**Background**

Contract sprayers treat plots that are too small, wet or steep for a tractor. They need a battery-powered spray quadcopter that travels in a pickup and is worked by one operator, who refills it at the field's edge many times a day. We build agricultural aircraft and will make 1,000 a year, each supplied with two interchangeable batteries.

**Goals**

- Carry 50 litres of spray liquid (50 kg).
- Spray up to 14 l/min in all, with droplet size set in flight independently of flow.
- Stay up for at least 5 minutes on one charge, starting full and spraying.
- Give total thrust of at least 1.5 times the full take-off weight.
- Let one person refill, change the battery, fold the aircraft and take out the tank for cleaning, all without tools. A battery may weigh 15 kg at most.
- Refuse to start unless the aircraft is fully unfolded and locked.
- Fly set routes and sense the ground and obstacles.

**Constraints**

- With rotors turning it stays within a 3.2 m square.
- Packed, with propellers on, it fits in 2.0 x 1.2 m and is no more than 1.0 m high.
- Without liquid, but with a battery, it weighs 60 kg at most, so that two people can load it.
- It stands on a 15 degree slope, open or packed.
- It survives a 2 g touchdown with a full tank, taken on two of its ground contacts.
- It meets crop chemicals, dust, rain and daily washing with a hose.
- Our shop has no furnace for ageing aluminium after forming, and long sheet parts don't fit our finishing drum.

# The design

**What the aircraft must lift**

I budget 31.5 kg for the aircraft and 13.3 kg for its battery, so it takes off at 94.8 kg with 50 kg of liquid. The heavy frame and hinges may bring that to about 102 kg, so I size the drives for 102 kg: 102 x 9.81 / 4 = 250 N a rotor in hover. Full thrust is 440 N a rotor.

**1. Rotors as large as the square allows**

The propellers are 1,220 mm across. Neighbouring discs clear each other by about 305 mm side by side, and the turning rotors cover about 2.77 x 2.83 m.

- 900 mm propellers need 1,220 / 900 = 1.36 times the ideal hover power, which cuts endurance to just under the 5 minute limit.
- 1,500 mm propellers with the same gap need 2 x 1.5 + 0.3 = 3.3 m, which is outside the square.

**2. Direct drive**

A 60 rpm/V outrunner on 68.4 V reaches 4,100 rpm unloaded, so it turns the propeller without a reducer. Torque follows thrust: 23 x 250 / 440 = 13.1 N m in hover, against 14 rated. Full thrust takes the whole 23 N m peak, or 23 / 0.159 = 145 A; the controller stands 200 A. Two 6003 bearings carry a hollow stainless shaft. The propeller clamps are screwed to the rotor bell, so drive torque bypasses the shaft.

**3. Blades that fold and still hold 8.9 kN**

Each blade pulls 8.9 kN at 3,000 rpm. Nylon alone round a pivot would creep, so a 6 mm 7075 tang is moulded into each root. The weakest section that carries the whole pull, at the first row of key holes, sees 8,900 / 117 mm² = 76 MPa. The edges of the holes can see three times that, at every start, so fatigue there and creep of the nylon on its keys have still to be worked out. The blades are glass-filled nylon, moulded in two hands. They turn on steel sleeves between two 7075 plates, and a squeezed O-ring holds them folded.

**4. Arms that pass each other when folded**

- A level hinge pin folds a 775 mm arm straight down into the ground, since the frame is only 590 mm up, or straight up past the 1.0 m limit.
- An upright pin puts front and rear arms in the same place beside the frame.

I lean the pins 15 degrees. Front arms fold back and up, rear arms forward and down, through about 136 degrees. A front arm comes to rest past its highest point; a rear one snaps into a TPU cradle.

Full thrust puts 440 x 0.775 = 341 N m on the stop face. Fork, 10 mm hardened pin, face and cam latch share it. The carbon tube, 50 mm with a 2 mm wall, sees 440 x 695 / 3,480 = 88 MPa at the socket's mouth. A 40 mm tube with that wall would be half as stiff. A spring plunger locks each latch lever, and a sensor sees the lever only when it is shut. The flight controller needs all four signals before it arms.

**5. A ring frame round the liquid**

A central hub with the tank slung below would need longer legs and make the tank awkward to lift out. Two side beams and two crossbeams form a ring instead, and the tank drops in from above. The side beams are 32 x 80 mm extrusions with an outer wall of 6.5 mm where screws bear, because the arms twist them. Bonded end blocks keep the box square. I estimate 165 MPa at the worst root screw, still to be confirmed by a load test; fatigue there is yet to be calculated.

The tank's middle lies 58 mm ahead of centre and the battery's 218 mm behind: 50 x 58 = 13.3 x 218, so a full load balances. As the tank empties, the rear rotors take a larger share.

**6. Tank and spray**

The tank is HDPE, rotationally moulded with a 3.8 mm wall, which suits 1,000 hollow bodies a year. It rests on four load cells between corner guides.

Pressure nozzles tie droplet size to flow, so I use two spinning discs under the rear rotors: disc speed sets the droplets and pump speed the dose. At 8 l/min and 12,000 rpm, throwing the liquid off takes 0.133 kg/s x 46.5 m/s x 0.037 m = 0.23 N m. With drag, a guess, I allow 0.26, against 0.28 rated; the 7 l/min asked of each disc needs about 0.23. Each pump gives 11 l/min.

**7. A battery that finds its own socket**

Eighteen 30 Ah cells hold 18 x 3.8 x 30 = 2,052 Wh. A spraying hover draws 220 A x 68.4 V = 15.0 kW. With a fifth held back, 1,642 Wh / 15.0 kW gives about 6.5 minutes. The pack drops past two horns onto acetal sliders, then onto a floating socket, so tray and sliders, not the contacts, carry it. A plunger catches it. The contacts bear 300 A, and 600 A for 10 s.

**8. Legs**

Two 35 x 1.2 mm aluminium hoops stand on rubber pads. At 2 g on two legs, each takes 102 x 9.81 x 2 / 2 = 1.0 kN. With a lever of 98 mm that is about 120 MPa at the upper bolt holes, against a yield of about 240 for 6061-T6, but without the notch at the holes' edges.

**Making**

- Side beams, arm roots and sockets: 6061 extrusions, milled where they fit, so the section gives most of the shape.
- Motor housings: die-cast A380, 4,000 pairs a year, with 2 mm walls and drafted sides.
- Canopy, nose, stems, tees and battery covers: injection moulded, with draft and even walls.
- Shafts, bells and carriers: turned, so bearing seats run true.
- Hoops: bent as T4, then aged to T6 outside.
- Stays, pump plate and battery tray: laser cut, stays and tray then bent; their blanks are brushed flat because they are too long for the drum.
- Bought: arm tubes, wound stators with their magnet rings, controllers, cells, pumps, flow meter, connectors, flight controller, and the camera and radar module.

**Cables and hoses**

Motor leads run inside beams and tubes. A latched plug sits in each arm root, and a four-turn coil in the tube gives the length that folding takes. The spray hose passes under each rear fold as a free loop between two clips.

**Assembly and service**

1. Fit out the side beams, then join beams, crossbeams and arm roots.
2. Add landing gear, battery tray, pump set, socket and bus bars.
3. Fit the nose with its electronics, then the four finished arms.
4. Close tail cover and canopy; lower in the tank.
5. Fit the battery, then its catch, and check motor directions. Switch it off before fitting the propellers.

For cleaning, two quick couplings and the probe's lead come off and the tank lifts out.

**Check against the brief**

- 50 litres: calculated at about 51, but a moulding 1% small each way holds 51 x 0.97 = 49.5. The mould must be enlarged to cover that, and the tank tested by filling.
- 14 l/min, droplets set apart from flow: 16 l/min by calculation; to be tested.
- 5 minutes: 6.5 calculated; to be tested.
- Thrust 1.5 times weight: 1,760 N / 1,001 N = 1.76 at 102 kg. Warm, moist blades may give only 1.58; to be tested.
- One person, no tools: every latch, cap and coupling works by hand, but one hand must hold the battery's catch out while the other starts the lift; to be tested. Battery 15 kg: met, 13.3 kg; the two supplied are alike, so they interchange.
- Start only when locked: not yet met. The four sensors see the levers shut, but not the lock pins themselves, nor whether the blades are unfolded. For the blades, the flight controller is to give the rotors a slow first turn that throws them open, and to stop if they shake; this is yet to be programmed, then to be tested with a blade left folded. Each lock still needs a switch that its own pin presses when home, which the model doesn't have. Only 5 mm is free between the socket's lug and the lever's far cheek, so I have to work out a sealed switch that fits there, its travel and the way of its lead; to be tested with a pin held out.
- Routes and sensing: provided by bought units; to be tested in flight.
- 3.2 m square: met, 2.77 x 2.83 m.
- Packed size: met, about 1.75 x 0.97 x 0.89 m.
- 60 kg: met, 44.8 kg budgeted and about 52 kg at worst.
- 15 degree slope: over 20 estimated, open or packed; to be tested.
- 2 g touchdown: not yet shown. The legs' upper ends reach half their yield before the notch is counted; notch and bends have to be calculated, and the whole gear is to be drop-tested.
- Chemicals and washing: oil swells EPDM, so the tank's gaskets and vent valves are FKM, at a higher price; to be tested, above all these seals in oil-based products and in ammonia cleaners, which can attack FKM. Against dust and rain the bearings are sealed and the housings drain, but the motors draw outside air, so their wear and corrosion are to be tested too.

Weak spots, all still open:

- With only one pair of arms folded, the tank empty and the battery out, it tips at 6 to 9 degrees, so it must be folded on level ground. A label on each side beam says so and gives the steadier order: battery in but switched off, rear arms folded first and opened last. For steep plots the pads' toes must reach further out, unless the buyer agrees to level ground, which I have yet to ask.
- Hover at 102 kg leaves little motor torque in reserve. I must work out how hot the windings get over a full flight in summer; if too hot, the stator must be longer.
- Blade damping looks thin between 2,400 and 3,400 rpm and needs a spin test. Full thrust lies in that range, so the test comes before any flight; blades that flutter must be made stiffer.
- Full thrust is limited to 10 s by the battery and its contacts. The flight controller must cut back before then, and needs that limit set.
- Losing one rotor ends the flight. The flight controller must keep routes clear of people by a distance worked out from height and speed, which isn't set up yet and may leave edges unsprayed. The buyer has still to say whether that will do or a parachute must be added.

I won't release the model that follows until every lock has its switch, the tank is enlarged, the blades have passed their spin test and the landing gear its drop test.

design.py (build123d, millimetres) builds the pieces and their assembly, and ends with product, the parts list, where each made piece names the folder of its shop programs. Its other words: bodies: what moves as one, the first standing still; joins: how the copies of a body hold; joints: a tree, each at 0 in the pose drawn; stops: copies that meet at the end of a range; cables: drawn only; order: each copy with the way it comes from, and how far; show: about six seconds of the product at work; carries: the load of its use; yearly: how many are made in a year; spec: the ratings, loads, sizes and flows of such a product; drives: what moves each axis; tools: tool points with their payload; balances: it walks, flies, swims or balances. Part 1 of 6:

FILE: design.py
"""Agricultural spray quadcopter, 50 litres: folding arms, drop-in tank, plug-in battery, two spinning-disc atomisers."""

import math
from collections import namedtuple
from functools import cache

from build123d import *


LOW = (Align.CENTER, Align.CENTER, Align.MIN)
HIGH = (Align.CENTER, Align.CENTER, Align.MAX)
SIDES = (1, -1)
DRAFT, LEAD_IN = 1.5, 0.5
CLEAR = {3: 3.4, 4: 4.5, 5: 5.5, 6: 6.6, 8: 8.4}  # clearance holes
PITCH = {3: 0.5, 4: 0.7, 5: 0.8, 6: 1, 8: 1.25, 10: 1}
PILOT, BOSS = 3.3, 8.5  # cored hole and boss of a 4.2 thread-forming screw

# Frame: two side beams and two crossbeams of extruded box section
FRAME_Z, FRAME_FRONT, FRAME_REAR = 590, -290, 332
BEAM_H, BEAM_W, BEAM_X = 80, 32, 186  # BEAM_X: the outer face
BEAM_INNER, BEAM_OUTER, BEAM_FLANGE, BEAM_WEBS = 4, 6.5, 5, (2, 3)  # walls where screws bear; between those, the inner and the outer one
BEAM_BANDS, GUIDE_RIB = (24, 8.5), (3, 3.5)  # where the inner and the outer wall thicken, from the middle; the rib for the guides: thickness, half height
CROSS_WALL, PORT = 2, (9, 30)  # PORT: the screws in a crossbeam's corners, from its middle
FRAME_TOP, FRAME_BOTTOM, BAY_X, BEAM_MID = FRAME_Z + BEAM_H / 2, FRAME_Z - BEAM_H / 2, BEAM_X - BEAM_W, BEAM_X - BEAM_W / 2
CROSS_Y = (FRAME_FRONT + BEAM_W / 2, FRAME_REAR - BEAM_W / 2)
END_BLOCK, BLOCK_GLUE, BLOCK_WAY, LINER = (35, 1.5), 0.15, (167.5, 15, 46, 5), 1  # bonded into each end of a side beam, it keeps the box square under the arms' twist: length, bevel; its cable way: x, width, height, radius
WINDOW, WINDOW_Y, ACCESS, LEAD_PORT = (42, 28), 2.5, 9.5, (168.5, 120, 16)  # cable window behind an arm root, and its place in the root's section; key holes; where the spray gear's leads leave: x, y, size
LOOM_Y, LOOM_Z, LOOM_HOLE = 70, (583.7, 602.2), 4.5  # two ties draw the leads against each beam's inner wall: their places, the bundle's lower and upper edge
LEG_ACCESS, BEAM_DRAINS = 14, (-210, 250)  # the plugged holes over the leg screws; y of the drains
FOLD_LABEL, FOLD_LABEL_Y = (80, 50, 0.3), 20  # on each side beam's outer face: fold on level ground, and in which order
CELL_X, CELL_Y, CELL_PITCH, CELL_H, CELL_LEAD, CELL_HOLE, PLATEN = 168, (-186, 74), 48, 10, 52, 8, (22, 36)  # load cells
GUIDE, GUIDE_H, GUIDE_Y, GUIDE_SCREWS = ((-38, 8.3), (0, 8.8), (22, 21.4)), 24, (-231, 115), (-8, -28)  # wedges 2.2 off the tank's corners, for 1 % of its size: their faces, along and off the beam
GUIDE_LIP = (4.2, 33)  # reaches round the corner, as far off the tank's end: thickness, height

# Arms, in the hinge's frame: X along the tube, Y toward the side it folds to, Z along the pin
HINGE_AT, HINGE_STEP = 240, 9  # x and y of the stop face's middle; the front hinges lie so much lower, the rear ones higher
ARM_SWEEP, ARM_RISE, ARM_CANT, MOTOR_ROLL = 47, 3.5, 15, 7  # front arms slope down and fold up, rear arms the other way
ARM_L = 775  # stop face to rotor shaft
TUBE_D, TUBE_WALL, TUBE_FROM = 50, 2, 10
ARMS = {"front right": (1, -1), "front left": (-1, -1), "rear right": (1, 1), "rear left": (-1, 1)}
HANDS = {"front right": -1, "front left": 1, "rear right": 1, "rear left": -1}  # +1 turns anticlockwise from above
AZIMUTH = {"front right": 87, "front left": -86, "rear right": -83, "rear left": 79}  # of each hub, from its arm
SWING = {"front right": (2, -2), "front left": (-3, 4), "rear right": (-6, 3), "rear left": (-9, 13)}
PIN_Y, PIN_D, EAR_R, EAR_FLAT = 38, 10, 13, 27
ROOT_Z, FORK_Z, ROOT_SIDES, ROOT_WALL = 32, 19.1, (-30, 24.5), 4  # half heights outside and inside; the two walls
FIT_STOCK, FORK_PAD, FIT_REACH, FORK_LEAD = 0.5, 31, 28, 1.5  # fork and tongue are milled to size: stock; from this Y out; so far past the pin; lead-in
MOUTH_EDGE = 1  # the chamfer over which leads and hose leave root and socket
ROOT_LUG, LUG_Z, ROOT_PAST, ROOT_ROUND = -49, 11.5, 150, 10
ROOT_SCREWS, ROOT_THREAD = {1: (-20, 0, 20), -1: (-2, 17, 36)}, 14.5  # Y of the screws in the upper and the lower plate
ROOT_KEYS, KEY_PIN, KEY_DEPTH = {1: -10, -1: 26.5}, (5, 20), 15  # two spring pins take the twist off the screws
SOCKET_L, SOCKET_D, SOCKET_FLAT, SOCKET_BORE, TONGUE_Z, SOCKET_LUG = 80, 58, (30, 6), 42, 18, -48
TONGUE_END, LUG_END, SOCKET_BOLTS = 50, (54, 74), (28, 64)
BUSH = (12, 12, 18, 1)  # outside, length, flange, its thickness
LATCH_AT, CATCH_AT, LOCK_AT, LATCH_PIN, LATCH_EYE = (-10, -41), (20, -39), (48, -38), 6, 6.1
CATCH_D, CATCH_THROW, CATCH_ENDS, CATCH_SLOT, CATCH_GROOVE = 8, 0.5, (-15, 17), 1.5, (7, 5.6)  # the catch pin is an eccentric, which sets the latch
Plunger = namedtuple("Plunger", "d thread pin travel flats hexagon knob height nut")  # an index plunger, with a 1 mm pitch; nut: ISO 4035, across flats and height
LOCK, LOCK_HOLE, LOCK_RAMP = Plunger(8, 7, 4, 4, 10, 8, 18, 15, (13, 4)), 4.3, (6.4, 3.9)  # as a lever shuts, its lock rides up a ramp on the socket's lug and drops into a hole
LOCK_EYE, LOCK_RELIEF, LUG_BEVEL = (8.2, 9), (39, 6.8, -33, 6), 2  # in the lever's cheek: hole, radius round it; the lug is milled thin for the lock's nut: from X, half thickness, to Y, radius there
SENSOR_AT, SENSOR, SENSOR_LEAD = (31.5, -50.6), (8, 22), 4  # in the socket's lug, it sees the lever's back 1.5 away only while the arm is open and the lever shut
CONNECTOR_X, CONNECTOR, CONNECTOR_Y, CONNECTOR_L, CONNECTOR_FOOT = -10, (16, 30), -2, (26, 20), (10, 16)  # with the arm folded its plug stands half out of the root's mouth: mating face, section, middle, the two halves
PLUG_LATCH = (8, 1.6, 1.5, 0.8, 6)  # a rocker on the plug: width, thickness, gap under it; the ridge that it hooks behind: height, place
POWER_LINE, THIN_LINE, ARM_LINE = 3.3, 8.7, (2, 6.5)  # the leads cross a fold in one row: Z of each; Y at the plug, and beside the cross bolts
COIL, CORD_X, CORD_HOLE = (150, 500, 4, 17.5), -155, 4  # in the tube they lie as a coil (from, length, turns, radius) round an elastic cord, which is knotted in a hole and draws them back
HOSE_D, HOSE_CLIP, HOSE_SAG = 12, (170, 177), 27  # the hose passes under a rear fold as a loop between two P-clips; the screw of the one on the beam
P_CLIP_D = 12  # diameter of the cable, pipe or hose that it holds
P_CLIP_W = 12  # width of the steel band
P_CLIP_T = 0.8  # thickness of the band
P_CLIP_LINER = 1.5  # thickness of the rubber under the band
P_CLIP_BEND = 1.5  # inner radius of the upper leg's bend
P_CLIP_HOLE = 5.3  # screw hole
P_CLIP_HX = 13.5  # from the bundle's axis to the screw
P_CLIP_END = 19.5  # from the bundle's axis to the legs' end
P_CLIP_RUN = 5.93  # straight rubber on the lower leg
P_CLIP_ARC = 289  # how far the rubber goes round the loop
P_CLIP_WIDE = 14.4  # width over the rubber
P_CLIP_LEGS, P_CLIP_AXIS = 2 * P_CLIP_T + 0.2, P_CLIP_D / 2 + P_CLIP_LINER + P_CLIP_T  # heights above the face that carries it
HOSE_TIES, HOSE_ANGLE, HOSE_ENTRY = (215, 340, 465), 30, (17, 70, 15)  # it is tied behind the tube, where the cradle is open, and enters the stem's side: depth, angle to the stem, hole
Tie = namedtuple("Tie", "width t head")
HOSE_TIE, LOOM_TIE, LEAD_TIE = Tie(4.8, 1.3, (8, 7.9, 5.6)), Tie(3.6, 1.2, (6.4, 6.2, 4.6)), Tie(2.5, 1, (5, 4.7, 3.6))
LATCH_T, LATCH_BEND, LATCH_GAP, LATCH_L, LATCH_SLOPE, LATCH_HEEL, LATCH_OPEN = 2.5, 4, 0.3, 120, 7, (4, -58), 24
STOP_PIN, STOP_ALONG = (8, 60), 13  # ends the fold; a front arm has passed its highest point by then, and its weight keeps it there
CLIP_Y, CLIP_W, CLIP_WALL, CLIP_WEB, CLIP_RING, CLIP_WRAP, CLIP_FOOT, CLIP_SCREWS = -86, 26, 5, 4.5, 7.5, 244, (-21, 36), (-13, 23)  # holds a folded rear arm; it lies low behind the front fold

# Drive unit, from the tube's axis under the rotor
HOUSING_R, HOUSING_TAIL, TAIL_ROUND, HOUSING_WALL, SPLIT = 74, (-166, 41), 4, 2, 0.4  # tail: X and half width
DECK_Z, DECK_T, DECK_TAPER, DECK_ROUND = 30, 3, 3, 9
PAN_Z, PAN_TAIL_Z, PAN_SLOPE, PAN_TAPER, PAN_ROUND = 62, 32, 6.5, 4, 26  # a round-bottomed bowl that deepens from the tube outward
TUBE_END, SADDLES, SADDLE_T, CLAMP_AT, CLAMP_BOSS, CLAMP_SEAT = -100, (-162.5, -147, -118, -104), 3.5, ((-147, 32.5), (-118, 32.5)), 10, 6
CLAMP_THREAD = 14
CLOCK_X, CLOCK_PIN, CLOCK_R, CLOCK_BOSS = -133, (5, 14), 35.5, (8, 20)  # a spring pin through pan and tube sets the shaft's lean: place, size, its outer end, its boss
LOUVRES, LOUVRE_X, AIR_HOLE = (7, 9, 44, 5), -62, (90, 15)  # the motor draws its air through slots in the pan (number, pitch, length, width) and holes in the deck (circle, size)
ESC, ESC_X, ESC_SCREWS, LEAD_HOLE = (76, 78, 43), -103, ((-132, 19), (-77, 30)), (-80, 30, 32)  # lead hole: X, length, width
PHASE_AT, PHASE_SLOT, MOTOR_PCD = -41, (11, 25), 48
DRAIN_D, PAN_DRAIN, SADDLE_DRAIN, FOOT_DRAIN = 4, (6, 19), 15, (-24, 14)  # rain and wash water run out at the low points of the housings and stems
CARRIER_D, CARRIER_T, SPIGOT, STATOR_STEP = 116, 3, (38, 2.5), 66
STATOR_D, STATOR_BORE, STATOR_Z, POLES, SLOTS = 111, 60, (42, 64), 42, 36
SHAFT_D, BEARING_D, BEARING_W, BEARING_Z, BEARING_LAND = 17, 35, 10, (33, 54), 30  # 6003 ball bearings: k5 on the shaft, H7 in the carrier
BEARING_GAP, WAVE = (21, BEARING_Z[1] - BEARING_Z[0] - BEARING_W), (34.6, 29, 0.4, 1.7)  # the spacer between the inner rings; the wave washer under the upper outer ring, and its working height
MAGNET_D, MAGNET_Z, AIR_GAP = 118, (40, 66), 0.5
BELL_D, BELL_Z, BELL_WEB, BELL_HUB, BELL_NOSE = 122, (35, 78), 2.5, (46, 69, 80), 22.5  # hub: diameter, from, to
FAN_VANES, FAN_VANE, FAN_Z, FAN_R, FAN_LAND, FAN_GROOVE = 12, 3, 70.5, (26, 58.9), 54.5, 58  # vanes under the bell's top, 2.5 over the winding heads, pump the air out through a groove round it
SHAFT_HEAD, SHAFT_BORE, CIRCLIP = (22, 3), (10, 66), (16.2, 1.1, 1.4)  # it is drilled out from below: diameter, up to; DIN 471 groove: diameter, width, shaft beyond it

# Propeller
PIVOT_R, BLADE_T, ROOT_R, WASHER, PIVOT_BOLT, SLEEVE_D, BLADE_PLAY = 40, 14, 22.5, (40, 1), 8, 16, 0.2
TANG_T, TANG_R, TANG_END, TANG_KEYS, TANG_PINS = 6, 19, (58, 22, 1.5), (5.5, (30, 40, 50), (-11, 0, 11)), (18, 4, 13.5)  # an eye moulded into each root; its end: span, half width, thickness; key holes: size, spans, Y; the mould's two pins: sizes, distance
DRAG_RING, DRAG_GROOVE = (28, 3), (4.2, 2.2)  # an O-ring under each blade, squeezed a fifth, holds it folded; its groove: width, depth
CLAMP_T, CLAMP_R, CLAMP_WAIST, SPACER, HUB_SCREW = (8, 5), 20, 25, (32, 40), (11, 14)
BLADE_Z = BELL_HUB[2] + CLAMP_T[0] + WASHER[1] + BLADE_PLAY + BLADE_T / 2
CLAMP_TOP = BLADE_Z + BLADE_T / 2 + WASHER[1] + CLAMP_T[1]
BLADE_STEPS, BLADE_BLEND, CAMBER, TRAILING_T = 30, 70, 0.02, 1  # little camber, so that the air does not turn the blade's nose down
FOIL = ((0, 0.6, 0.92, 1, 1, 1, 0.95, 0.66, 0.26, 0.05, 0), (0, 0.55, 0.88, 1, 1, 0.9, 0.58, 0.26, 0.08, 0.02, 0))  # thickness from the leading edge back: full inboard, for stiffness in torsion; outboard, with the mass forward
FOIL_SPANS = (260, 520)  # between them the one runs into the other
# Stations from the pivot: span, leading edge, trailing edge, pitch angle, height, thickness. The blade arches, and its blunt tip is swept back and down. At full thrust, 3000 rpm, it pulls 8.9 kN
# The pitch is the mould's, and allows for the blade's untwisting under load
BLADE = [(24, 22.1, -22.1, 0, 0, BLADE_T), (42, 26, -27, 0, 1.1, 9.4), (58, 33, -36, 1, 1.9, 6.2), (100, 47, -54, 15.5, 3, 6.2), (140, 48, -55, 18, 3.5, 6.3), (200, 45, -52, 17, 4, 6.3),
         (290, 41, -45, 15, 2, 6.2), (380, 37, -39, 12.5, -2, 6.2), (470, 32, -35, 10, -9, 6.2), (520, 27, -34, 9, -15, 5.8), (555, 18, -33, 8, -22, 4.6), (570, 5, -28, 8, -26, 3)]

# Atomiser, down from the pan
STEM_LEAN, STEM_PAD, STEM_BLEND = 10, 56, (35, 26)  # it leans outward, on a slanted pad that flares into the pan: angle, depth
STEM_X, STEM_Z, STEM_L, STEM_WALL, STEM_FLANGE, STEM_PCD, STEM_HOLE = 26, 63, 219, 2.5, 3, 34, 16
STEM_D, STEM_STEPS, STEM_SHOULDER, STEM_DRAFT = (47, 55, 76), (90, 177), 40, 0.6  # neck, motor can and head; where the first two end; slope of the shoulders between them
HOSE_DUCT = ((94, 15), (160, 26.6), (190, 27))  # a bulge on the can's outer side takes the hose past the motor: depth, and how far off the axis
FOOT_SPIGOT, FOOT_FLANGE, SPINNER, FEED_R, FEED_D = (70.2, 16), 2, (35, 50, 6, 25), 26.5, 6  # spinner motor: diameter, length, shaft, screw pitch
GALLERY, CHAMBER, FEED_RING, FEED_PLUG = (6.8, 12), (14, 15.5), (10.5, 9), (8, 6)  # a cross hole leads to a chamber round the shaft (size, depth), and a ring gap out of it onto the disc's hub
FOOT_SEAL, SEAL_SEAT = (16, 1.5), (19.4, 1.15)  # the O-ring between chamber and motor; its seat: diameter, depth
DISC_D, DISC_T, DISC_GAP, DISC_HUB, DISC_FLAT, VANES, VANE, TEETH = 74, 2.5, 7, (14, 5), 2.2, 12, (1.5, 4, 24), (36, 5)  # teeth on the rim, in all, and their length
G1_8, G3_8 = (9.728, 0.907), (16.662, 1.337)  # pipe threads, ISO 228: diameter, pitch

# Nose and canopy, from the frame's upper front edge
SHELL, NOSE_WALL, NOSE_TAPER, NOSE_LIP = 2.5, 3, 4, (140, 15)
NOSE_H = BEAM_H + NOSE_WALL
RIM = [(192, 0), (192, -122), (81, -180)]
SHOULDER, RIDGE_BACK, RIDGE_FRONT, VALLEY_BACK, VALLEY_FRONT = (182, 0, 108), (137, 0, 141), (143, -96, 58), (74, 0, 122), (79, -136, 45)
HUMP_BACK, HUMP_TOP, HUMP_FOOT, HUMP_BEVEL = (66, 0, 126), (44, -98, 89), (62, -130, 47), 4
BROW = (78, 4)  # the middle of the canopy's front stands proud: half width, and by how much at its top
RECESS, CHEEK = (92, 5, 14), (84, 8)  # the radar's recess: width, depth, below the rim; cheeks: from x, set back by
TOWER_AT, NOSE_SCREWS, CANOPY_SCREWS, CANOPY_LIP = (104, -142), (40, 120), 95, (125, 16)
HUB, HUB_AT, HUB_HOLES, STUD_H = (120, 84, 1.6), (0, -54), (110, 74), 8  # electronics
FLIGHT, FLIGHT_AT, FLIGHT_HOLES = (70, 90, 28), (-102, -54), (58, 78)
CONVERTER, CONVERTER_AT, CONVERTER_HOLES = (70, 90, 24), (102, -54), (58, 78)
SUPPLY, SUPPLY_AT, SUPPLY_PITCH, SOCKET_PITCH = (34, 28, 14), (-64, -126), 42, 13  # the flight controller's own converter; the sockets on the two large cases
MAST_AT, MAST_H, RADAR_SCREWS = (150, -25), 150, (26, (-112, -150))  # the satellite antennas stand in the canopy's ridges, above the frame
WHIP_AT, WHIP_L, NOSE_DRAINS = (168, -70), 90, ((45, -104), (150, -112), (110, -6))  # the radio antennas hang under the nose, ahead of the tank

# Tank, from the plane of its necks; heights from the floor
TANK_Y, TANK_WALL, TANK_SEAT, TANK_EDGE = -58, 3.8, FRAME_TOP + CELL_H, 8
# Sections: y, half width of the top, of the waist, of the belly; height of the roof, of the bottom; rise of the roof's two shoulders
TANK = [(-193, 172, 131, 126, 746, 350, 26), (-172, 183, 143, 140, 766, 338, 26), (-95, 186, 144, 141.5, 805, 323, 4), (0, 188, 145, 143, 808, 318, 3), (85, 186, 144, 141.5, 790, 320, 3),
        (172, 184, 143, 140, 769, 323, 3), (193, 174, 131, 126, 754, 332, 3)]
ROOF_FLAT, ROOF_RIDGE, ROOF_SLOPE, KEEL, KEEL_RISE = 48, 137, 12, 48, 26
CHANNEL, CHANNEL_DEPTHS = (26, 50), (-3, 4, 5, 5, 5, 3, -3)  # a shallow channel runs over the roof between the necks: half its floor, the lean of its sides; its depth at each section
DISH, DISHES = (196, 8), ((-1, 510, 660), (1, 410, 670))  # sunk panels stiffen the end walls and keep them off frame and battery: width, depth; end, from, to
CAP_AT, CAP_H, CAP_WALL, NECK_D, NECK_TOP, NECK_MOUTH, NECK_PITCH, GASKET_T = (119, 802), 58, 3.2, 130, 24.8, 100, 6, 2  # CAP_AT: the middle of a cap's rim
RIDGE, THREAD_PLAY = (3, 1.8, 15), 0.7  # trapezoidal thread of the necks: height, crest, flank angle; the play takes up 1 % of a moulded neck
GASKET_SHEET, GASKET_SEAT, CAP_RIBS, VENT_D, SEAL_RIB = 2.5, 2.4, (20, 2, 2.2), 8, (54.2, 57)  # the sump cap's ribs: number, height, width; the ring behind the gasket: radii
CAP_D, CAP_TOP_D, CAP_RIM, CAP_ROUND, CAP_FIELD = 137.5, 135, (142, 3.5), 7, (84, 3)  # a filler cap, its rim, and the sunk field in its top
FLUTES, FLUTE_W, FLUTE_RAMP = 8, 28, (25, 31)  # above the thread; between these heights they fall to the ring behind the gasket
SUMP_Z, SUMP_D, SUMP_MOUTH, SUMP_H, OUTLET_AT, PROBE_Y = 292, 92, 60, 26, (18, 4), -17  # SUMP_Z: the neck's end

# Landing gear
LEG_D, LEG_WALL, LEG_SPLAY, LEG_RAKE, LEG_BEND = 35, 1.2, 8, 11, 70
LEG_X, LEG_Y = 168, (-248, 288)
PAD_T, PAD_L, PAD_WRAP, PAD_END = 4.5, 80, 160, (1.5, 8)  # a rubber pad under each end of a skid; it thins out: to, over
TOE_L, TOE_TOP, TOE_ROUND = 70, 12, 10  # its toe runs on under the bend, so that the aircraft stands with either pair of arms folded; TOE_TOP: over the skid's axis
TOE_POCKETS, TOE_POCKET = (39, 53), (24, 8, -12)  # the tube covers them: their places along the toe; length, width, floor
SKID_Z = LEG_D / 2 + PAD_T
PLUG_COLLAR, PLUG_L, PLUG_BORE, PLUG_BOLT = (38, 22), 46, (24, 40), 26  # the collar is measured on its axis
BRACE_Z, TEE_WALL, TEE_L, TEE_BRANCH, TEE_BOLTS, BRACE_END = (206, 118), 3.5, (33, 24), 45, (-22, 36), 24  # TEE_L: up the leg, and down it
TEE_DRAFT, TEE_FLARE = 4, (12, 1)  # of its ends; its lower mouth widens for the start of the hoop's bend: from, by
RIVET_NUT = (7, 10, 1, 13, 5.5)  # M5, in the rear brace: hole, head, its height, length, thread
STAY_X, STAY_W, STAY_FLANGE, STAY_T, STAY_LEAN, STAY_TAB, STAY_PAST = 169, 22, 11, 2, 16, 28, 32
PLATE_AT, PLATE_H, PLATE_BOLTS, PUMP_X, PUMP, PUMP_PITCH = 171, 110, 80, 100, (62, 112), 56  # pump plate, up the stays from the brace
METER, METER_PITCH, PAYLOAD_HUB, PAYLOAD_PITCH = (56, 44, 36), (40, 28), (110, 50, 20), 98

# Battery, from the middle of its foot
PACK, BASE_H, CASE_H, LID_H, PACK_WALL, PACK_CORNER = (296, 142), 24, 260, 46, 2.5, 9
GROOVE, POST_AT, PANEL_W, PANEL_Y, PANEL_T, RIBS, RIB_PITCH, RIB_H = (44, 6), (139, 61), 282, 67.5, 1.2, 12, 19.5, 2.5
RIB_TOP, POST_FACE = (9, 236), 134.5  # a rib's flat top; the corner posts stand 26.5 off the cells, which swell by up to 11 at each end
PANEL_SCREWS, VALLEY, PORT_NOSE, HANDLE, HANDLE_SCREW = (137.5, (26, 113, 200)), (62, 112, 26), (128, 100, 28, 28), (268, 24, 14), 122  # port nose: widths, overhang, height
CELLS, CELL, CELL_Z, CELL_FLOOR, GAP_PAD = 18, (12, 132.5, 190), 10, 1.5, (210, 170, 1.5)  # gap pads lead the heat from the cells' edges into the ribbed sides
END_RIB, BOARD_BLOCK, STRAP, STRAP_SCREWS = (14, 3.5), (150, 44, 14), (36, 2, 248, 274), (50, 264)  # a strap between the ends carries the board and holds the cells down: width, thickness, knee, top; its screws' x and z
PLUG, PLUG_Y, PLUG_SCREWS, PORT_PAD, PORT_RIBS = (80, 29, 18), 87, (34, 12), (84, 22, 1.2), (34, 41, 48)  # the plug fills a well in the lid's nose; the pad round its screws; x of the ribs on the nose
CONTACTS, PILOTS, FLOAT = (13, 4, (16, 2.5, 10)), (27, 6, 16), 2  # four blades: x, y, size; two pilot pins: x, diameter, height; the socket's insert floats so far each way
HANDLE_CAP, CATCH_RAMP = (26, 1.6), (34, 13, 20)  # length, wall; the notch that lifts the catch: width, depth at the foot from the end's face, angle
DISPLAY, DISPLAY_AT, CATCH_Z, TROUGH, TONGUE_H = (96, 28, 2), (0, 43), 48, (116, 54, 6), 44  # the trough under the handle: length, width, floor
PACK_AT, SPARE_AT, SPARE_TURN = (0, 218, 386), (10, -1375, 0), -133
TRAY_W, TRAY_T, TRAY_FLANGE, TRAY_SCREWS, SLIDER, SLIDER_SCREWS = 110, 2, 28, 45, (43.2, 9, 212), (72, 156)
CATCH = Plunger(10, 17, 5, 5, 13, 6, 21, 20, (16, 5))  # holds the battery down
HORN_X, HORN_FRONT, HORN, HORN_RAMP, HORN_FOOT = 100, 291, (30, 38, 95), (60, 22, 8), (58, 4)  # two horns lead the battery past the socket: width, depth, height; ramp: from, run, flat top; foot: width, thickness
HORN_HOLES = [(s * 22, CROSS_Y[1] - PORT[0] - HORN_FRONT) for s in SIDES]
INLET, INLET_SCREW, BAR, BAR_Z, BAR_SCREWS, LUG_X = (112, 14), 46, (156, 18, 5), 14, 16, (42, 68)  # battery socket and bus bars
LUG_TILT, FEED_X, FEED_TILT = (28, -15), 28.5, 45  # the motor leads' lugs point away from the other bar by so much; each thin feed has a screw and a lug of its own size
TAIL_TIE_X, TAIL_LAYERS = 108, (355, 360, 363.5)  # a tie on each side holds the thin feeds to the motor leads; y of the leads under it
BARRIER, HOOD, HOOD_SEAL = (4, 14), (9, 3), (3.5, 2.2)  # the socket's rib between the bars; its hood over the cover's notch; the foam under that, free and fitted
TAIL_D, TAIL_WALL, TAIL_CORNER, TAIL_SCREW, TAIL_SEAL, TAIL_DRAIN = 60, 2.5, 26, 128, (4, 2, 1.7), (165, 8, 4)  # gasket: width, free, fitted; drains: x, width, depth

# ---------------------------------------------------------------- places and features that several pieces share

Bore = namedtuple("Bore", "at along d depth tap pitch", defaults=(False, 0))  # a hole; a tapped one is blind unless tap is "through"


def sin(angle):
    return math.sin(math.radians(angle))


def cos(angle):
    return math.cos(math.radians(angle))


def tan(angle):
    return math.tan(math.radians(angle))


def corners(x, y):
    return [(i * x, j * y) for i in SIDES for j in SIDES]


def on_circle(d, count, start=0):
    return [(d / 2 * cos(start + 360 * k / count), d / 2 * sin(start + 360 * k / count)) for k in range(count)]


def seat(at, along):
    """The place of a screw whose head bears at a point and whose shank goes along a direction."""
    return Plane(Vector(at), z_dir=-Vector(along)).location


def local(plane, bores):
    """Holes of the aircraft, as a piece that lies on that plane has them."""
    return [b._replace(at=plane.to_local_coords(Vector(b.at)), along=plane.to_local_coords(plane.origin + Vector(b.along))) for b in bores]


def core_depth(bore):
    return bore.depth + (1 if bore.tap == "through" else 3 * (bore.pitch or PITCH[bore.d]))


def drill(bores):
    """Cuts the holes from the part in hand; a blind thread has its core hole and the drill's point under it."""
    tools = []
    for b in bores:
        plane = Plane(Vector(b.at), z_dir=Vector(b.along))
        tools.append(Solid.make_cylinder(b.d / 2, b.depth, plane))
        if b.tap is True:
            r = (b.d - (b.pitch or PITCH[b.d])) / 2
            tools += [Solid.make_cylinder(r, core_depth(b) - b.depth, plane.offset(b.depth)), Solid.make_cone(r, 0, r * tan(31), plane.offset(core_depth(b)))]
    add(tools, mode=Mode.SUBTRACT)


def pin(d, z0, z1, draft=1, mode=Mode.ADD):
    """A boss or cored hole at each place in hand: d across at z0, narrowing toward z1."""
    shape = Solid.make_cone(d / 2, d / 2 - abs(z1 - z0) * tan(draft), abs(z1 - z0), Plane((0, 0, z0), z_dir=(0, 0, z1 - z0)))
    add(shape, mode=mode)


def turned(profile, mode=Mode.ADD):
    """Revolves corners (radius, z) about Z."""
    add(Solid.revolve(Face(Wire.make_polygon([(r, 0, z) for r, z in profile])), 360, Axis.Z), mode=mode)


def rounded(points):
    """A face from corners (x, y) or (x, y, radius)."""
    with BuildSketch() as outline:
        add(Face(Wire.make_polygon([p[:2] for p in points])))
        for x, y, *radius in points:
            if radius and radius[0]:
                fillet(outline.vertices().sort_by_distance((x, y, 0))[0], radius[0])
    face = outline.face()
    return face if face.normal_at().Z > 0 else -face


def mirrored(half):
    """Corners on the +x side, and back down the other."""
    return half + [(-p[0], *p[1:]) for p in half[::-1] if p[0]]


def bent_strip(points, thickness, radius):
    """The edge of a bent sheet: a middle line through corners, with that inside radius."""
    with BuildSketch() as edge:
        with BuildLine():
            FilletPolyline(*points, radius=radius + thickness / 2)
        trace(line_width=thickness)
    return edge.sketch


def facet(a, b, c, inside):
    """The plane through three corners, its normal pointing away from a point inside."""
    a, normal = Vector(a), (Vector(b) - Vector(a)).cross(Vector(c) - Vector(a))
    return Plane(a, z_dir=normal if normal.dot(a - Vector(inside)) > 0 else -normal)


def wall_plane(a, b, lean, z=0):
    """A wall that stands on the line a to b, faces to its left and leans in by an angle as it rises."""
    way = (Vector(b) - Vector(a)).normalized()
    return Plane((*a, z), z_dir=(-way.Y * cos(lean), way.X * cos(lean), sin(lean)))


def both(*planes):
    """Each plane and its twin across x = 0."""
    return [Plane((s * p.origin.X, p.origin.Y, p.origin.Z), z_dir=(s * p.z_dir.X, p.z_dir.Y, p.z_dir.Z)) for p in planes for s in SIDES]


def faceted(planes, inset, z0, z1):
    """What lies behind all planes by inset, between two heights."""
    with BuildPart() as body:
        with Locations((0, 0, z0)):
            Box(500, 500, z1 - z0, align=LOW)
        for plane in planes:
            split(bisect_by=plane.offset(-inset), keep=Keep.BOTTOM)
    return body.part


def blended(shape, radius, room=True, within=lambda at: True):
    """The room in a moulding, or its outside, with a radius wherever two walls would meet in an inside corner; its rim stays square."""
    shape, sharp = shape.solid(), []
    rims = [(face, set(face.edges())) for face in shape.faces()]
    for edge in shape.edges():
        at, faces = edge @ 0.5, [face for face, edges in rims if edge in edges]
        if len(faces) == 2 and abs(at.Z) > 0.01 and within(at):
            a, b = [face.normal_at(at) for face in faces]
            sharp += [edge] * (a.get_angle(b) > 28 and shape.is_inside(at + (a - b).normalized() * 0.02) != room)
    return shape.fillet(radius, sharp)


def arm_ways(arm):
    """Along the tube, level toward the side it folds to, and up."""
    sx, sy = ARMS[arm]
    along = Vector(sx * cos(ARM_SWEEP) * cos(ARM_RISE), sy * sin(ARM_SWEEP) * cos(ARM_RISE), sy * sin(ARM_RISE))
    across = Vector(sx * sin(ARM_SWEEP), -sy * cos(ARM_SWEEP), 0)
    return along, across, along.cross(across) * -sx * sy


def hinge_plane(arm):
    (sx, sy), (along, across, up) = ARMS[arm], arm_ways(arm)
    return Plane((sx * HINGE_AT, sy * HINGE_AT, FRAME_Z + sy * HINGE_STEP), along, along.cross(across * cos(ARM_CANT) - up * sy * sin(ARM_CANT)))


def motor_plane(arm):
    """On the tube's axis under the rotor; all four shafts lean forward alike."""
    along, across, up = arm_ways(arm)
    return Plane(hinge_plane(arm).origin + along * ARM_L, along, up * cos(MOTOR_ROLL) + across * ARMS[arm][1] * sin(MOTOR_ROLL))


HINGE = hinge_plane("front right")
FOLD = math.degrees(math.atan2(HINGE.x_dir.X, -HINGE.y_dir.X))  # folded, a tube lies parallel to the side beam
FOLDED = HINGE.from_local_coords((PIN_Y * sin(FOLD), PIN_Y * (1 - cos(FOLD)), 0))
FOLDED_WAY = HINGE.x_dir * cos(FOLD) + HINGE.y_dir * sin(FOLD)
ROOT_BASE = Plane(HINGE.to_local_coords(Vector(BEAM_X, -HINGE_AT, FRAME_Z)), z_dir=(HINGE.x_dir.X, HINGE.y_dir.X, HINGE.z_dir.X))  # the beam's face, as a root sees it


def on_base(y, z, depth=0):
    """The point of a root's base that lies depth under the line (y, z) of its section."""
    n, o = ROOT_BASE.z_dir, ROOT_BASE.origin
    return Vector(o.X + (depth - (y - o.Y) * n.Y - (z - o.Z) * n.Z) / n.X, y, z) - n * depth


def on_beam(point, arm):
    """Such a point on the aircraft, for any arm."""
    (sx, sy), p = ARMS[arm], HINGE.from_local_coords(point)
    return Vector(sx * p.X, -sy * p.Y, FRAME_Z - sy * (p.Z - FRAME_Z))


ROOT_HOLES = [on_base(y, s * (ROOT_Z + FORK_Z) / 2, ROOT_THREAD / 2) for s in SIDES for y in ROOT_SCREWS[s]]
KEY_HOLES = [on_base(y, s * (ROOT_Z + FORK_Z) / 2, KEY_DEPTH / 2) for s, y in ROOT_KEYS.items()]


def clip_plane(side):
    """The cradle of a rear arm."""
    return Plane((side * BEAM_X, CLIP_Y, FRAME_Z), (side, 0, 0), FOLDED_WAY * side).offset(-CLIP_W / 2)


def leg_way(side, end):
    """Down a leg; end 0 is the front."""
    return Vector(side * cos(LEG_RAKE) * sin(LEG_SPLAY), (2 * end - 1) * sin(LEG_RAKE), -cos(LEG_RAKE) * cos(LEG_SPLAY))


def on_leg(side, end, z):
    way = leg_way(side, end)
    return Vector(side * LEG_X, LEG_Y[end], FRAME_BOTTOM) + way * ((z - FRAME_BOTTOM) / way.Z)


def hoop_plane(side):
    """X along the skid, Y up between the legs."""
    up = Vector(-side * sin(LEG_SPLAY), 0, cos(LEG_SPLAY))
    return Plane((on_leg(side, 0, SKID_Z).X, 0, SKID_Z), (0, 1, 0), Vector(0, 1, 0).cross(up))


def plug_plane(side, end):
    """Z down the leg from the collar's shoulder, X the way it leans."""
    way = leg_way(side, end)
    return Plane(on_leg(side, end, FRAME_BOTTOM) + way * PLUG_COLLAR[1], Vector(0, 0, 1) - way * way.Z, way)


def tee_plane(side, end):
    """X along the brace; the leg crosses it in the XY plane."""
    return Plane(on_leg(side, end, BRACE_Z[end]), (-side, 0, 0), Vector(-side, 0, 0).cross(-leg_way(side, end)))


LEG_LEAN = math.degrees(math.acos(-leg_way(1, 0).Z))
TEE_LEG = Vector(leg_way(1, 0).X, math.sqrt(1 - leg_way(1, 0).X ** 2), 0)  # up the leg, in a tee
STAY_UP, STAY_OUT = Vector(0, -sin(STAY_LEAN), cos(STAY_LEAN)), Vector(0, -cos(STAY_LEAN), -sin(STAY_LEAN))
STAY_FOOT = Vector(0, on_leg(1, 1, BRACE_Z[1]).Y, BRACE_Z[1]) + STAY_OUT * (LEG_D / 2 + RIVET_NUT[2])  # where the stays lie on the rear brace's rivet nuts
STAY_L = (FRAME_BOTTOM - STAY_FOOT.Z) / cos(STAY_LEAN)
STAY_SCREW_Y = STAY_FOOT.Y - STAY_L * sin(STAY_LEAN) - STAY_TAB + 8
PLATE = Plane(STAY_FOOT + STAY_UP * PLATE_AT, (1, 0, 0), STAY_OUT)  # the pump plate's front face


def stay_plane(side):
    return Plane(STAY_FOOT + Vector(side * STAY_X, 0, 0), STAY_UP, STAY_OUT)


def cap_plane(side):
    return Plane((side * CAP_AT[0], TANK_Y, CAP_AT[1]), (0, 1, 0), (side * sin(ROOF_SLOPE), 0, cos(ROOF_SLOPE)))


# ---------------------------------------------------------------- frame


def beam_plane(side):
    return Plane((side * BEAM_MID, 0, FRAME_Z))


def cross_screws(side):
    return [Vector(side * BEAM_X, y + dy, FRAME_Z + dz) for y in CROSS_Y for dy, dz in corners(*PORT)]


def root_screws(arm):
    return [on_beam(p, arm) - Vector(ARMS[arm][0] * BEAM_OUTER, 0, 0) for p in ROOT_HOLES]


def clip_screws(side):
    return [clip_plane(side).from_local_coords((0, y, CLIP_W / 2 + CLIP_WEB / 2)) for y in CLIP_SCREWS]


def cell_screws(side):
    return [Vector(side * CELL_X, y + s * CELL_PITCH / 2, FRAME_TOP) for y in CELL_Y for s in SIDES]


def tray_screws(side):
    return [Vector(side * BEAM_MID, PACK_AT[1] + s * TRAY_SCREWS, FRAME_TOP) for s in SIDES]


def guide_plane(side, end):
    """X along the beam, away from the tank's middle; Z off the beam."""
    return Plane((side * BAY_X, GUIDE_Y[end], FRAME_Z), (0, 2 * end - 1, 0), (-side, 0, 0))


def guide_screws(side):
    return [guide_plane(side, end).from_local_coords((x, 0, 0)) for end in (0, 1) for x in GUIDE_SCREWS]


def window_plane(arm):
    """In the beam's outer face, where the leads leave it for an arm; Y along the slot."""
    middle, out = on_beam(on_base(WINDOW_Y, 0), arm), Vector(ARMS[arm][0], 0, 0)
    return Plane(middle, (on_beam(on_base(WINDOW_Y + 1, 0), arm) - middle).cross(out), out)


def beam_windows(side):
    """The two ends of each such slot."""
    return [[beam_plane(side).to_local_coords(window_plane(a).from_local_coords((0, s * (WINDOW[0] - WINDOW[1]) / 2))) for s in SIDES] for a in ARMS if ARMS[a][0] == side]


def beam_bores(side):
    inward, down, up = Vector(-side, 0, 0), (0, 0, -1), (0, 0, 1)
    roots = [p for a in ARMS if ARMS[a][0] == side for p in root_screws(a)]
    bores = [Bore((side * BAY_X, p.Y, p.Z), -inward, CLEAR[5], BEAM_INNER + 1) for p in cross_screws(side)]
    bores += [Bore(p, inward, CLEAR[5], BEAM_OUTER + 1) for p in cross_screws(side)]
    bores += [Bore(on_beam(p, a), inward, KEY_PIN[0], BEAM_OUTER + 1) for a in ARMS if ARMS[a][0] == side for p in KEY_HOLES]
    bores += [Bore(p - inward * BEAM_OUTER, inward, CLEAR[5], BEAM_OUTER + 1) for p in roots]
    bores += [Bore((side * BAY_X, p.Y, p.Z), -inward, ACCESS, BEAM_INNER + 1) for p in roots]
    bores += [Bore(p, inward, 4, BEAM_OUTER + 1, "through") for p in clip_screws(side)]
    bores += [Bore(p, -inward, 3, GUIDE_RIB[0] + 1, "through") for p in guide_screws(side)]
    bores += [Bore(p, down, 4, BEAM_FLANGE + 1, "through") for p in cell_screws(side)] + [Bore(p, down, 5, BEAM_FLANGE + 1, "through") for p in tray_screws(side)]
    bores += [Bore((side * CELL_X, y + CELL_LEAD, FRAME_TOP), down, CELL_HOLE, BEAM_FLANGE + 1) for y in CELL_Y]
    bores += [Bore((side * LEG_X, y, z), way, d, BEAM_FLANGE + 1) for y in LEG_Y for z, way, d in ((FRAME_TOP, down, LEG_ACCESS), (FRAME_BOTTOM, up, CLEAR[8]))]
    bores += [Bore((side * STAY_X, STAY_SCREW_Y, FRAME_BOTTOM), up, 5, BEAM_FLANGE + 1, "through"), Bore((side * LEAD_PORT[0], LEAD_PORT[1], FRAME_BOTTOM), up, LEAD_PORT[2], BEAM_FLANGE + 1)]
    bores += [Bore((side * HOSE_CLIP[0], HOSE_CLIP[1], FRAME_BOTTOM), up, 5, BEAM_FLANGE + 1, "through")]
    bores += [Bore((side * BAY_X, s * LOOM_Y, z + way * LOOM_TIE.t / 2), -inward, LOOM_HOLE, GUIDE_RIB[0] + 1) for s in SIDES for z, way in zip(LOOM_Z, (-1, 1))]
    bores += [Bore((side * BEAM_MID, y, FRAME_BOTTOM), up, DRAIN_D, BEAM_FLANGE + 1) for y in BEAM_DRAINS]
    return local(beam_plane(side), bores)


def beam_section(side):
    """Outline and hollow, as corners (x, z, radius)."""
    w, h = BEAM_W / 2, BEAM_H / 2
    ring = lambda upper: [(side * x, z, r) for x, z, r in upper] + [(side * x, -z, r) for x, z, r in upper[::-1]]
    inner = [(GUIDE_RIB[0], GUIDE_RIB[1], 1), (BEAM_WEBS[0], GUIDE_RIB[1] + 2, 1), (BEAM_WEBS[0], BEAM_BANDS[0] - 3, 1), (BEAM_INNER, BEAM_BANDS[0], 1), (BEAM_INNER, h - BEAM_FLANGE, 2)]
    outer = [(BEAM_OUTER, h - BEAM_FLANGE, 1), (BEAM_OUTER, BEAM_BANDS[1], 1), (BEAM_WEBS[1], BEAM_BANDS[1] - 3, 1)]
    return ring([(-w, h, 2), (w, h, 2)]), ring([(t - w, z, r) for t, z, r in inner] + [(w - t, z, r) for t, z, r in outer])


def side_beam(side):
    outline, hollow = beam_section(side)
    with BuildPart() as beam:
        with BuildSketch(Plane.XZ.offset(-FRAME_REAR)):
            add(rounded(outline))
            add(rounded(hollow), mode=Mode.SUBTRACT)
        extrude(amount=FRAME_REAR - FRAME_FRONT)
        with BuildSketch(Plane.YZ.offset(side * BEAM_W / 2)):
            for a, b in beam_windows(side):
                SlotCenterPoint(((a.Y + b.Y) / 2, (a.Z + b.Z) / 2), (a.Y, a.Z), WINDOW[1])
        extrude(amount=-side * (BEAM_OUTER + 1), mode=Mode.SUBTRACT)
        drill(beam_bores(side))
    return beam.part


def make_side_beam_right():
    return side_beam(1)


def make_side_beam_left():
    return side_beam(-1)


def block_way(inset):
    """The leads' way through an end block, as corners (x, z, radius) from the beam's middle."""
    x, width, height, r = BLOCK_WAY
    return [(x - BEAM_MID + i * (width / 2 - inset), j * (height / 2 - inset), r - inset) for i, j in ((-1, -1), (1, -1), (1, 1), (-1, 1))]


def block_section():
    x0, x1, z, bevel = BEAM_INNER + BLOCK_GLUE - BEAM_W / 2, BEAM_W / 2 - BEAM_OUTER - BLOCK_GLUE, BEAM_H / 2 - BEAM_FLANGE - BLOCK_GLUE, END_BLOCK[1]
    upper = [(x1, z - bevel), (x1 - bevel, z), (x0 + bevel, z), (x0, z - bevel)]
    return upper + [(x, -z) for x, z in upper[::-1]], block_way(0)


def block_bores():
    return [Bore((BEAM_W / 2 - BEAM_OUTER - BLOCK_GLUE, y, z), (-1, 0, 0), CLEAR[5], BEAM_W - BEAM_OUTER - BEAM_INNER + 1) for y, z in corners(*PORT)]


def make_end_block():
    """The screws into the crossbeam pass through it and through both walls of the side beam."""
    outline, way = block_section()
    with BuildPart() as block:
        with BuildSketch(Plane.XZ):
            add(rounded(outline))
            add(rounded(way), mode=Mode.SUBTRACT)
        extrude(amount=END_BLOCK[0] / 2, both=True)
        drill(block_bores())
    return block.part


def make_block_liner():
    with BuildPart() as liner:
        with BuildSketch(Plane.XZ):
            add(rounded(block_way(0)))
            add(rounded(block_way(LINER)), mode=Mode.SUBTRACT)
        extrude(amount=END_BLOCK[0] / 2 + LINER, both=True)
    return liner.part


NOSE_HOLES = [(s * x, BEAM_W / 2 - PORT[0]) for s in SIDES for x in NOSE_SCREWS]
CANOPY_HOLES = [(s * CANOPY_SCREWS, BEAM_W / 2 - PORT[0]) for s in SIDES]


def cross_section():
    """Outline and hollow, as corners (y, z, radius): a solid land in each corner takes the screws."""
    w, h, y, z = BEAM_W / 2, BEAM_H / 2, PORT[0] - 4.5, PORT[1] - 5
    quarter = [(y, h - CROSS_WALL, 1), (y, z, 3), (w - CROSS_WALL, z, 1)]
    return mirrored([(w, -h, 0.5), (w, h, 0.5)]), mirrored([(a, -b, r) for a, b, r in quarter] + quarter[::-1])


def cross_bores(end):
    bores = [Bore((s * BAY_X, y, z), (-s, 0, 0), 5, 15, True) for s in SIDES for y, z in corners(*PORT)]
    if end:
        bores += [Bore((s * HORN_X + x, HORN_FRONT + y - CROSS_Y[1], BEAM_H / 2), (0, 0, -1), 5, 16, "through") for s in SIDES for x, y in HORN_HOLES]
        return bores + [Bore((x, BEAM_W / 2, z), (0, -1, 0), d, 12.5, "through") for d, at in ((5, INLET_SCREW), (4, TAIL_SCREW)) for x, z in corners(at, PORT[1])]
    return bores + [Bore((x, y - BEAM_W / 2, s * BEAM_H / 2), (0, 0, -s), d, 16, "through") for s, d, holes in ((-1, 5, NOSE_HOLES), (1, 4, CANOPY_HOLES)) for x, y in holes]


def crossbeam(end):
    outline, hollow = cross_section()
    with BuildPart() as beam:
        with BuildSketch(Plane.YZ):
            add(rounded(outline))
            add(rounded(hollow), mode=Mode.SUBTRACT)
        extrude(amount=BAY_X, both=True)
        drill(cross_bores(end))
    return beam.part


def make_front_crossbeam():
    return crossbeam(0)


def make_rear_crossbeam():
    return crossbeam(1)


GUIDE_SEAT = 3  # under a screw's head; its tip ends flush inside the beam


def guide_body(inset):
    """Flat beside the tank, rising with its corner, and with a lip before its end."""
    (x0, _), _, (knee, high) = GUIDE
    x1, top = knee + GUIDE_LIP[0], high - inset if inset else GUIDE_LIP[1]
    lip = [] if inset else [(knee + (top - high) * tan(DRAFT), top)]
    with BuildPart() as body:
        with BuildSketch(Plane.XZ):
            add(rounded([(x0, 0), (x1, 0), (x1, top), *lip, *[(x, z - inset) for x, z in GUIDE[::-1]]]))
        extrude(amount=GUIDE_H, both=True)
        with BuildSketch():
            with Locations(((x0 + x1) / 2, 0)):
                RectangleRounded(x1 - x0 - 2 * inset - 0.2, GUIDE_H - 2 * inset, 4.5 - inset)
        extrude(amount=top, taper=DRAFT, mode=Mode.INTERSECT)
    return body.part


def make_tank_guide(skin=False):
    screws = [(x, 0) for x in GUIDE_SCREWS]
    with BuildPart() as guide:
        add(guide_body(0))
        with Locations(*screws):
            pin(6.7, GUIDE[1][1], GUIDE_SEAT, mode=Mode.SUBTRACT)
        if skin:
            return guide.part
        with BuildPart(mode=Mode.PRIVATE) as room:
            add(guide_body(3))
            with Locations(*screws):
                pin(11, GUIDE[1][1], 0, mode=Mode.SUBTRACT)
        add(room.part, mode=Mode.SUBTRACT)
        with Locations(*screws):
            pin(CLEAR[3] + 0.1, 0, GUIDE_SEAT, mode=Mode.SUBTRACT)
    return guide.part

def make_load_cell():
    with BuildPart() as cell:
        with BuildSketch():
            RectangleRounded(PLATEN[0], CELL_PITCH + 14, 5)
            with Locations(*[(0, s * CELL_PITCH / 2) for s in SIDES]):
                Circle(CLEAR[4] / 2, mode=Mode.SUBTRACT)
        extrude(amount=CELL_H / 2)
        Cylinder(8, CELL_H - 3, align=LOW)
        with BuildSketch(Plane.XY.offset(CELL_H)):
            RectangleRounded(*PLATEN, 5)
        extrude(amount=-3)  # the platen spreads the load under the tank's ledge
    return cell.part


# ---------------------------------------------------------------- arm folds


def root_section():
    """Outline and hollow of the root's extrusion, as corners (Y, Z, radius)."""
    near, far = ROOT_SIDES
    half = [(ROOT_LUG, LUG_Z, 1), (near, LUG_Z, 0.4), (near, ROOT_Z, ROOT_ROUND), (PIN_Y + EAR_R, ROOT_Z, 2), (PIN_Y + EAR_R, FORK_Z - FIT_STOCK, 1), (FORK_PAD, FORK_Z - FIT_STOCK),
            (FORK_PAD - 2 * FIT_STOCK, FORK_Z + FIT_STOCK), (far, FORK_Z + FIT_STOCK, 0.4)]
    room = [(near + ROOT_WALL, FORK_Z, 4), (far - ROOT_WALL, FORK_Z, 4)]
    return [part + [(y, -z, *r) for y, z, *r in part[::-1]] for part in (half, room)]


def ear_outline():
    """What stands out beyond the stop face, round the pin."""
    with BuildSketch() as ear:
        with Locations((0, PIN_Y)):
            Circle(EAR_R)
        with Locations((0, EAR_FLAT)):
            Rectangle(4 * EAR_R, 4 * EAR_R, align=(Align.CENTER, Align.MIN), mode=Mode.INTERSECT)
    return ear.sketch


def fold_stop():
    """Where a pin across the ears meets the sloping edge of the folded socket's tongue."""
    a, b = Vector(*TONGUE_EDGE[0]), Vector(*TONGUE_EDGE[1])
    along = (b - a).normalized()
    pin_at = a + along * STOP_ALONG + Vector(0, 0, 1).cross(along) * STOP_PIN[0] / 2
    return tuple(Vector(0, PIN_Y) + (pin_at - Vector(0, PIN_Y)).rotate(Axis.Z, round(FOLD, 1)))[:2]


TONGUE_EDGE = [(EAR_R / 2, PIN_Y + EAR_R), (TONGUE_END, SOCKET_D / 2 + 0.5)]
ROOT_PINS = [Bore((0, PIN_Y, ROOT_Z), (0, 0, -1), PIN_D, 2 * ROOT_Z + 2), Bore((*fold_stop(), ROOT_Z), (0, 0, -1), STOP_PIN[0], 2 * ROOT_Z + 2),
             Bore((*LATCH_AT, LUG_Z), (0, 0, -1), LATCH_PIN, 2 * LUG_Z + 2)]
ROOT_TAPS = [Bore(p, ROOT_BASE.z_dir, 5, ROOT_THREAD, True) for p in ROOT_HOLES] + [Bore(p, ROOT_BASE.z_dir, KEY_PIN[0], KEY_DEPTH) for p in KEY_HOLES]
CONNECTOR_HOLE = Bore((CONNECTOR_X - CONNECTOR_L[0] + CONNECTOR_FOOT[0] / 2, ROOT_SIDES[1], 0), (0, -1, 0), CLEAR[4], ROOT_WALL + 1)


@cache
def make_arm_root_right():
    outline, hollow = root_section()
    with BuildPart() as root:
        with BuildSketch(Plane.YZ.offset(EAR_R)):
            add(rounded(outline))
            add(rounded(hollow), mode=Mode.SUBTRACT)
        extrude(amount=-ROOT_PAST - EAR_R)
        split(bisect_by=ROOT_BASE, keep=Keep.TOP)
        with BuildSketch():
            Rectangle(2 * EAR_R, 4 * PIN_Y, align=(Align.MIN, Align.CENTER))
            add(ear_outline(), mode=Mode.SUBTRACT)
        extrude(amount=ROOT_Z, both=True, mode=Mode.SUBTRACT)  # the stop face and the two ears
        with BuildSketch(Plane.XZ.offset(-ROOT_SIDES[1] - 2)):
            fork = [(-FIT_REACH, FORK_Z), (EAR_R - FORK_LEAD, FORK_Z), (EAR_R + 1, FORK_Z + FORK_LEAD + 1)]
            add(rounded(fork + [(x, -z) for x, z in fork[::-1]]))
        extrude(amount=-PIN_Y, mode=Mode.SUBTRACT)  # the fork's faces, with their lead-in
        with BuildSketch(Plane.YZ):
            add(rounded(hollow))
            offset(amount=MOUTH_EDGE)
        extrude(amount=-MOUTH_EDGE, taper=45, mode=Mode.SUBTRACT)
        drill(ROOT_PINS + ROOT_TAPS + [CONNECTOR_HOLE])
    return root.part


def make_arm_root_left():
    with BuildPart() as root:
        add(make_arm_root_right())
        mirror(about=Plane.XY, mode=Mode.REPLACE)
    return root.part


def socket_section():
    """The socket's extrusion: a ring with a tongue, a latch lug, and two flats for the cross bolts."""
    with BuildSketch() as section:
        Circle(SOCKET_D / 2)
        Rectangle(2 * SOCKET_FLAT[1], 2 * SOCKET_FLAT[0])
        Rectangle(PIN_Y + EAR_R, 2 * (TONGUE_Z + FIT_STOCK), align=(Align.MIN, Align.CENTER))
        lug = [(0, LUG_Z), (SOCKET_LUG + LUG_BEVEL, LUG_Z), (SOCKET_LUG, LUG_Z - LUG_BEVEL)]
        add(rounded(lug + [(y, -z) for y, z in lug[::-1]]))
        Circle(SOCKET_BORE / 2, mode=Mode.SUBTRACT)
    return section.sketch


def socket_plan():
    """The socket seen along its pin: both ribs run out toward the tube."""
    r = SOCKET_D / 2 + 0.5
    with BuildSketch() as plan:
        add(rounded([(0, SOCKET_LUG - 1), (LUG_END[0] - 1, SOCKET_LUG - 1), (LUG_END[1], -r, 12), (SOCKET_L, -r), (SOCKET_L, r), (*TONGUE_EDGE[1], 12), (*TONGUE_EDGE[0], 12), (0, PIN_Y + EAR_R)]))
        add(ear_outline())
    return plan.sketch


CATCH_AXIS = (CATCH_AT[0], CATCH_AT[1] + CATCH_THROW)
SOCKET_PINS = [Bore((0, PIN_Y, TONGUE_Z), (0, 0, -1), BUSH[0], 2 * TONGUE_Z + 2), Bore((*CATCH_AXIS, LUG_Z), (0, 0, -1), CATCH_D, 2 * LUG_Z + 2)]
SOCKET_HOLES = [Bore((*LOCK_AT, LOCK_RELIEF[1]), (0, 0, -1), LOCK_HOLE, 2 * LOCK_RELIEF[1] + 1)] + [Bore((x, 0, SOCKET_FLAT[0]), (0, 0, -1), CLEAR[5], 2 * SOCKET_FLAT[0] + 0.5) for x in SOCKET_BOLTS]
SOCKET_HOLES.append(Bore((0, CATCH_AXIS[1], 0), (1, 0, 0), 5, CATCH_AXIS[0] - 2, "through"))  # the set screw that locks the catch pin
SOCKET_HOLES.append(Bore((SENSOR_AT[0], SOCKET_LUG, 0), (0, 1, 0), SENSOR[0], -SOCKET_LUG - TUBE_D / 2 + 1, "through", 1))
TUBE_SEAT = TUBE_D + 0.1  # 0.05 of epoxy all round
TONGUE_CUT = (28, 10)  # the tongue's milled faces: from this Y out, and the radius in which they end


def lock_relief(side):
    """What is milled off one flank of the lug, as corners (Y, Z, radius): a ramp for the lock's pin, and a flat under its nut."""
    (_, z, end, r), (run, fall) = LOCK_RELIEF, LOCK_RAMP
    return [(y, side * h, *radius) for y, h, *radius in ((SOCKET_LUG - run / 4, z - 1.25 * fall), (SOCKET_LUG + run, z), (end + r, z, r), (end + r, z + 2 * r), (SOCKET_LUG - run / 4, z + 2 * r))]


def make_arm_socket():
    with BuildPart() as socket:
        with BuildSketch(Plane.YZ.offset(-EAR_R)):
            add(socket_section())
        extrude(amount=SOCKET_L + EAR_R)
        with BuildSketch():
            add(socket_plan())
        extrude(amount=SOCKET_D, both=True, mode=Mode.INTERSECT)
        with BuildSketch(Plane.YZ.offset(-EAR_R)):
            with Locations(*[(TONGUE_CUT[0] + PIN_Y / 2, s * (TONGUE_Z + TONGUE_CUT[1])) for s in SIDES]):
                SlotCenterToCenter(PIN_Y, 2 * TONGUE_CUT[1])
        extrude(amount=EAR_R + FIT_REACH, mode=Mode.SUBTRACT)
        with BuildSketch(Plane.YZ.offset(LOCK_RELIEF[0])):
            add([rounded(lock_relief(s)) for s in SIDES])
        extrude(amount=SOCKET_L - LOCK_RELIEF[0], mode=Mode.SUBTRACT)
        drill([Bore((SOCKET_L, 0, 0), (-1, 0, 0), TUBE_SEAT, SOCKET_L - TUBE_FROM)])
        with Locations(Plane.YZ):
            pin(SOCKET_BORE + 2 * MOUTH_EDGE, 0, MOUTH_EDGE, 45, Mode.SUBTRACT)
        with Locations(Plane.YZ.offset(SOCKET_L)):
            pin(TUBE_SEAT + 2 * LEAD_IN, 0, -LEAD_IN, 45, Mode.SUBTRACT)
        drill(SOCKET_PINS + SOCKET_HOLES)
    return socket.part


def pin_profile(d, grip, groove, slot):
    """A headed pin from under its head; the groove takes a DIN 6799 clip."""
    r, head, end = d / 2 - 0.02, 0.3 * d, grip + slot + 0.3 * d
    return [(0, head), (0.8 * d - 0.5, head), (0.8 * d, head - 0.5), (0.8 * d, 0), (r, 0), (r, -grip), (groove / 2, -grip), (groove / 2, -grip - slot), (r, -grip - slot), (r, 0.6 - end), (r - 0.6, -end), (0, -end)]


LATCH_Z = LUG_Z + LATCH_GAP + LATCH_T
HINGE_PIN, LEVER_PIN = (PIN_D, 2 * ROOT_Z + 0.2, 8, 1.05), (LATCH_PIN, 2 * LATCH_Z + 0.2, 5, 0.75)


def make_hinge_pin():
    with BuildPart() as part:
        turned(pin_profile(*HINGE_PIN))
    return part.part


def make_latch_pin():
    with BuildPart() as part:
        turned(pin_profile(*LEVER_PIN))
    return part.part


def catch_profile():
    """The catch pin as it is turned, from its lower end; the set screw's tip stands in the groove."""
    r, groove, half = CATCH_D / 2 - 0.01, CATCH_GROOVE[0] / 2, CATCH_GROOVE[1] / 2
    return [(0, CATCH_ENDS[0]), (r, CATCH_ENDS[0]), (r, -half), (groove, -half), (groove, half), (r, half), (r, CATCH_ENDS[1]), (0, CATCH_ENDS[1])]


def make_catch_pin():
    """Its two ends, on which the latch's cams pull, lie off its axis: a quarter turn either way moves them by the throw."""
    with BuildPart() as part:
        turned(catch_profile())
        for way in SIDES:
            with BuildSketch(Plane.XY.offset(way * LUG_Z)):
                Circle(CATCH_D)
                with Locations((0, -CATCH_THROW)):
                    Circle(LATCH_PIN / 2, mode=Mode.SUBTRACT)
            extrude(amount=way * LUG_Z, mode=Mode.SUBTRACT)
        with Locations((0, 0, CATCH_ENDS[1])):
            Box(CATCH_SLOT, CATCH_D, CATCH_SLOT, align=HIGH, mode=Mode.SUBTRACT)  # for a screwdriver
    return part.part


LEVER = Plane((*LATCH_HEEL, 0), (cos(LATCH_SLOPE), sin(LATCH_SLOPE), 0), (0, 0, 1))  # X along the lever's back, in the hinge's frame


def about_latch(radius, angle):
    return (LATCH_AT[0] + radius * cos(angle), LATCH_AT[1] + radius * sin(angle))
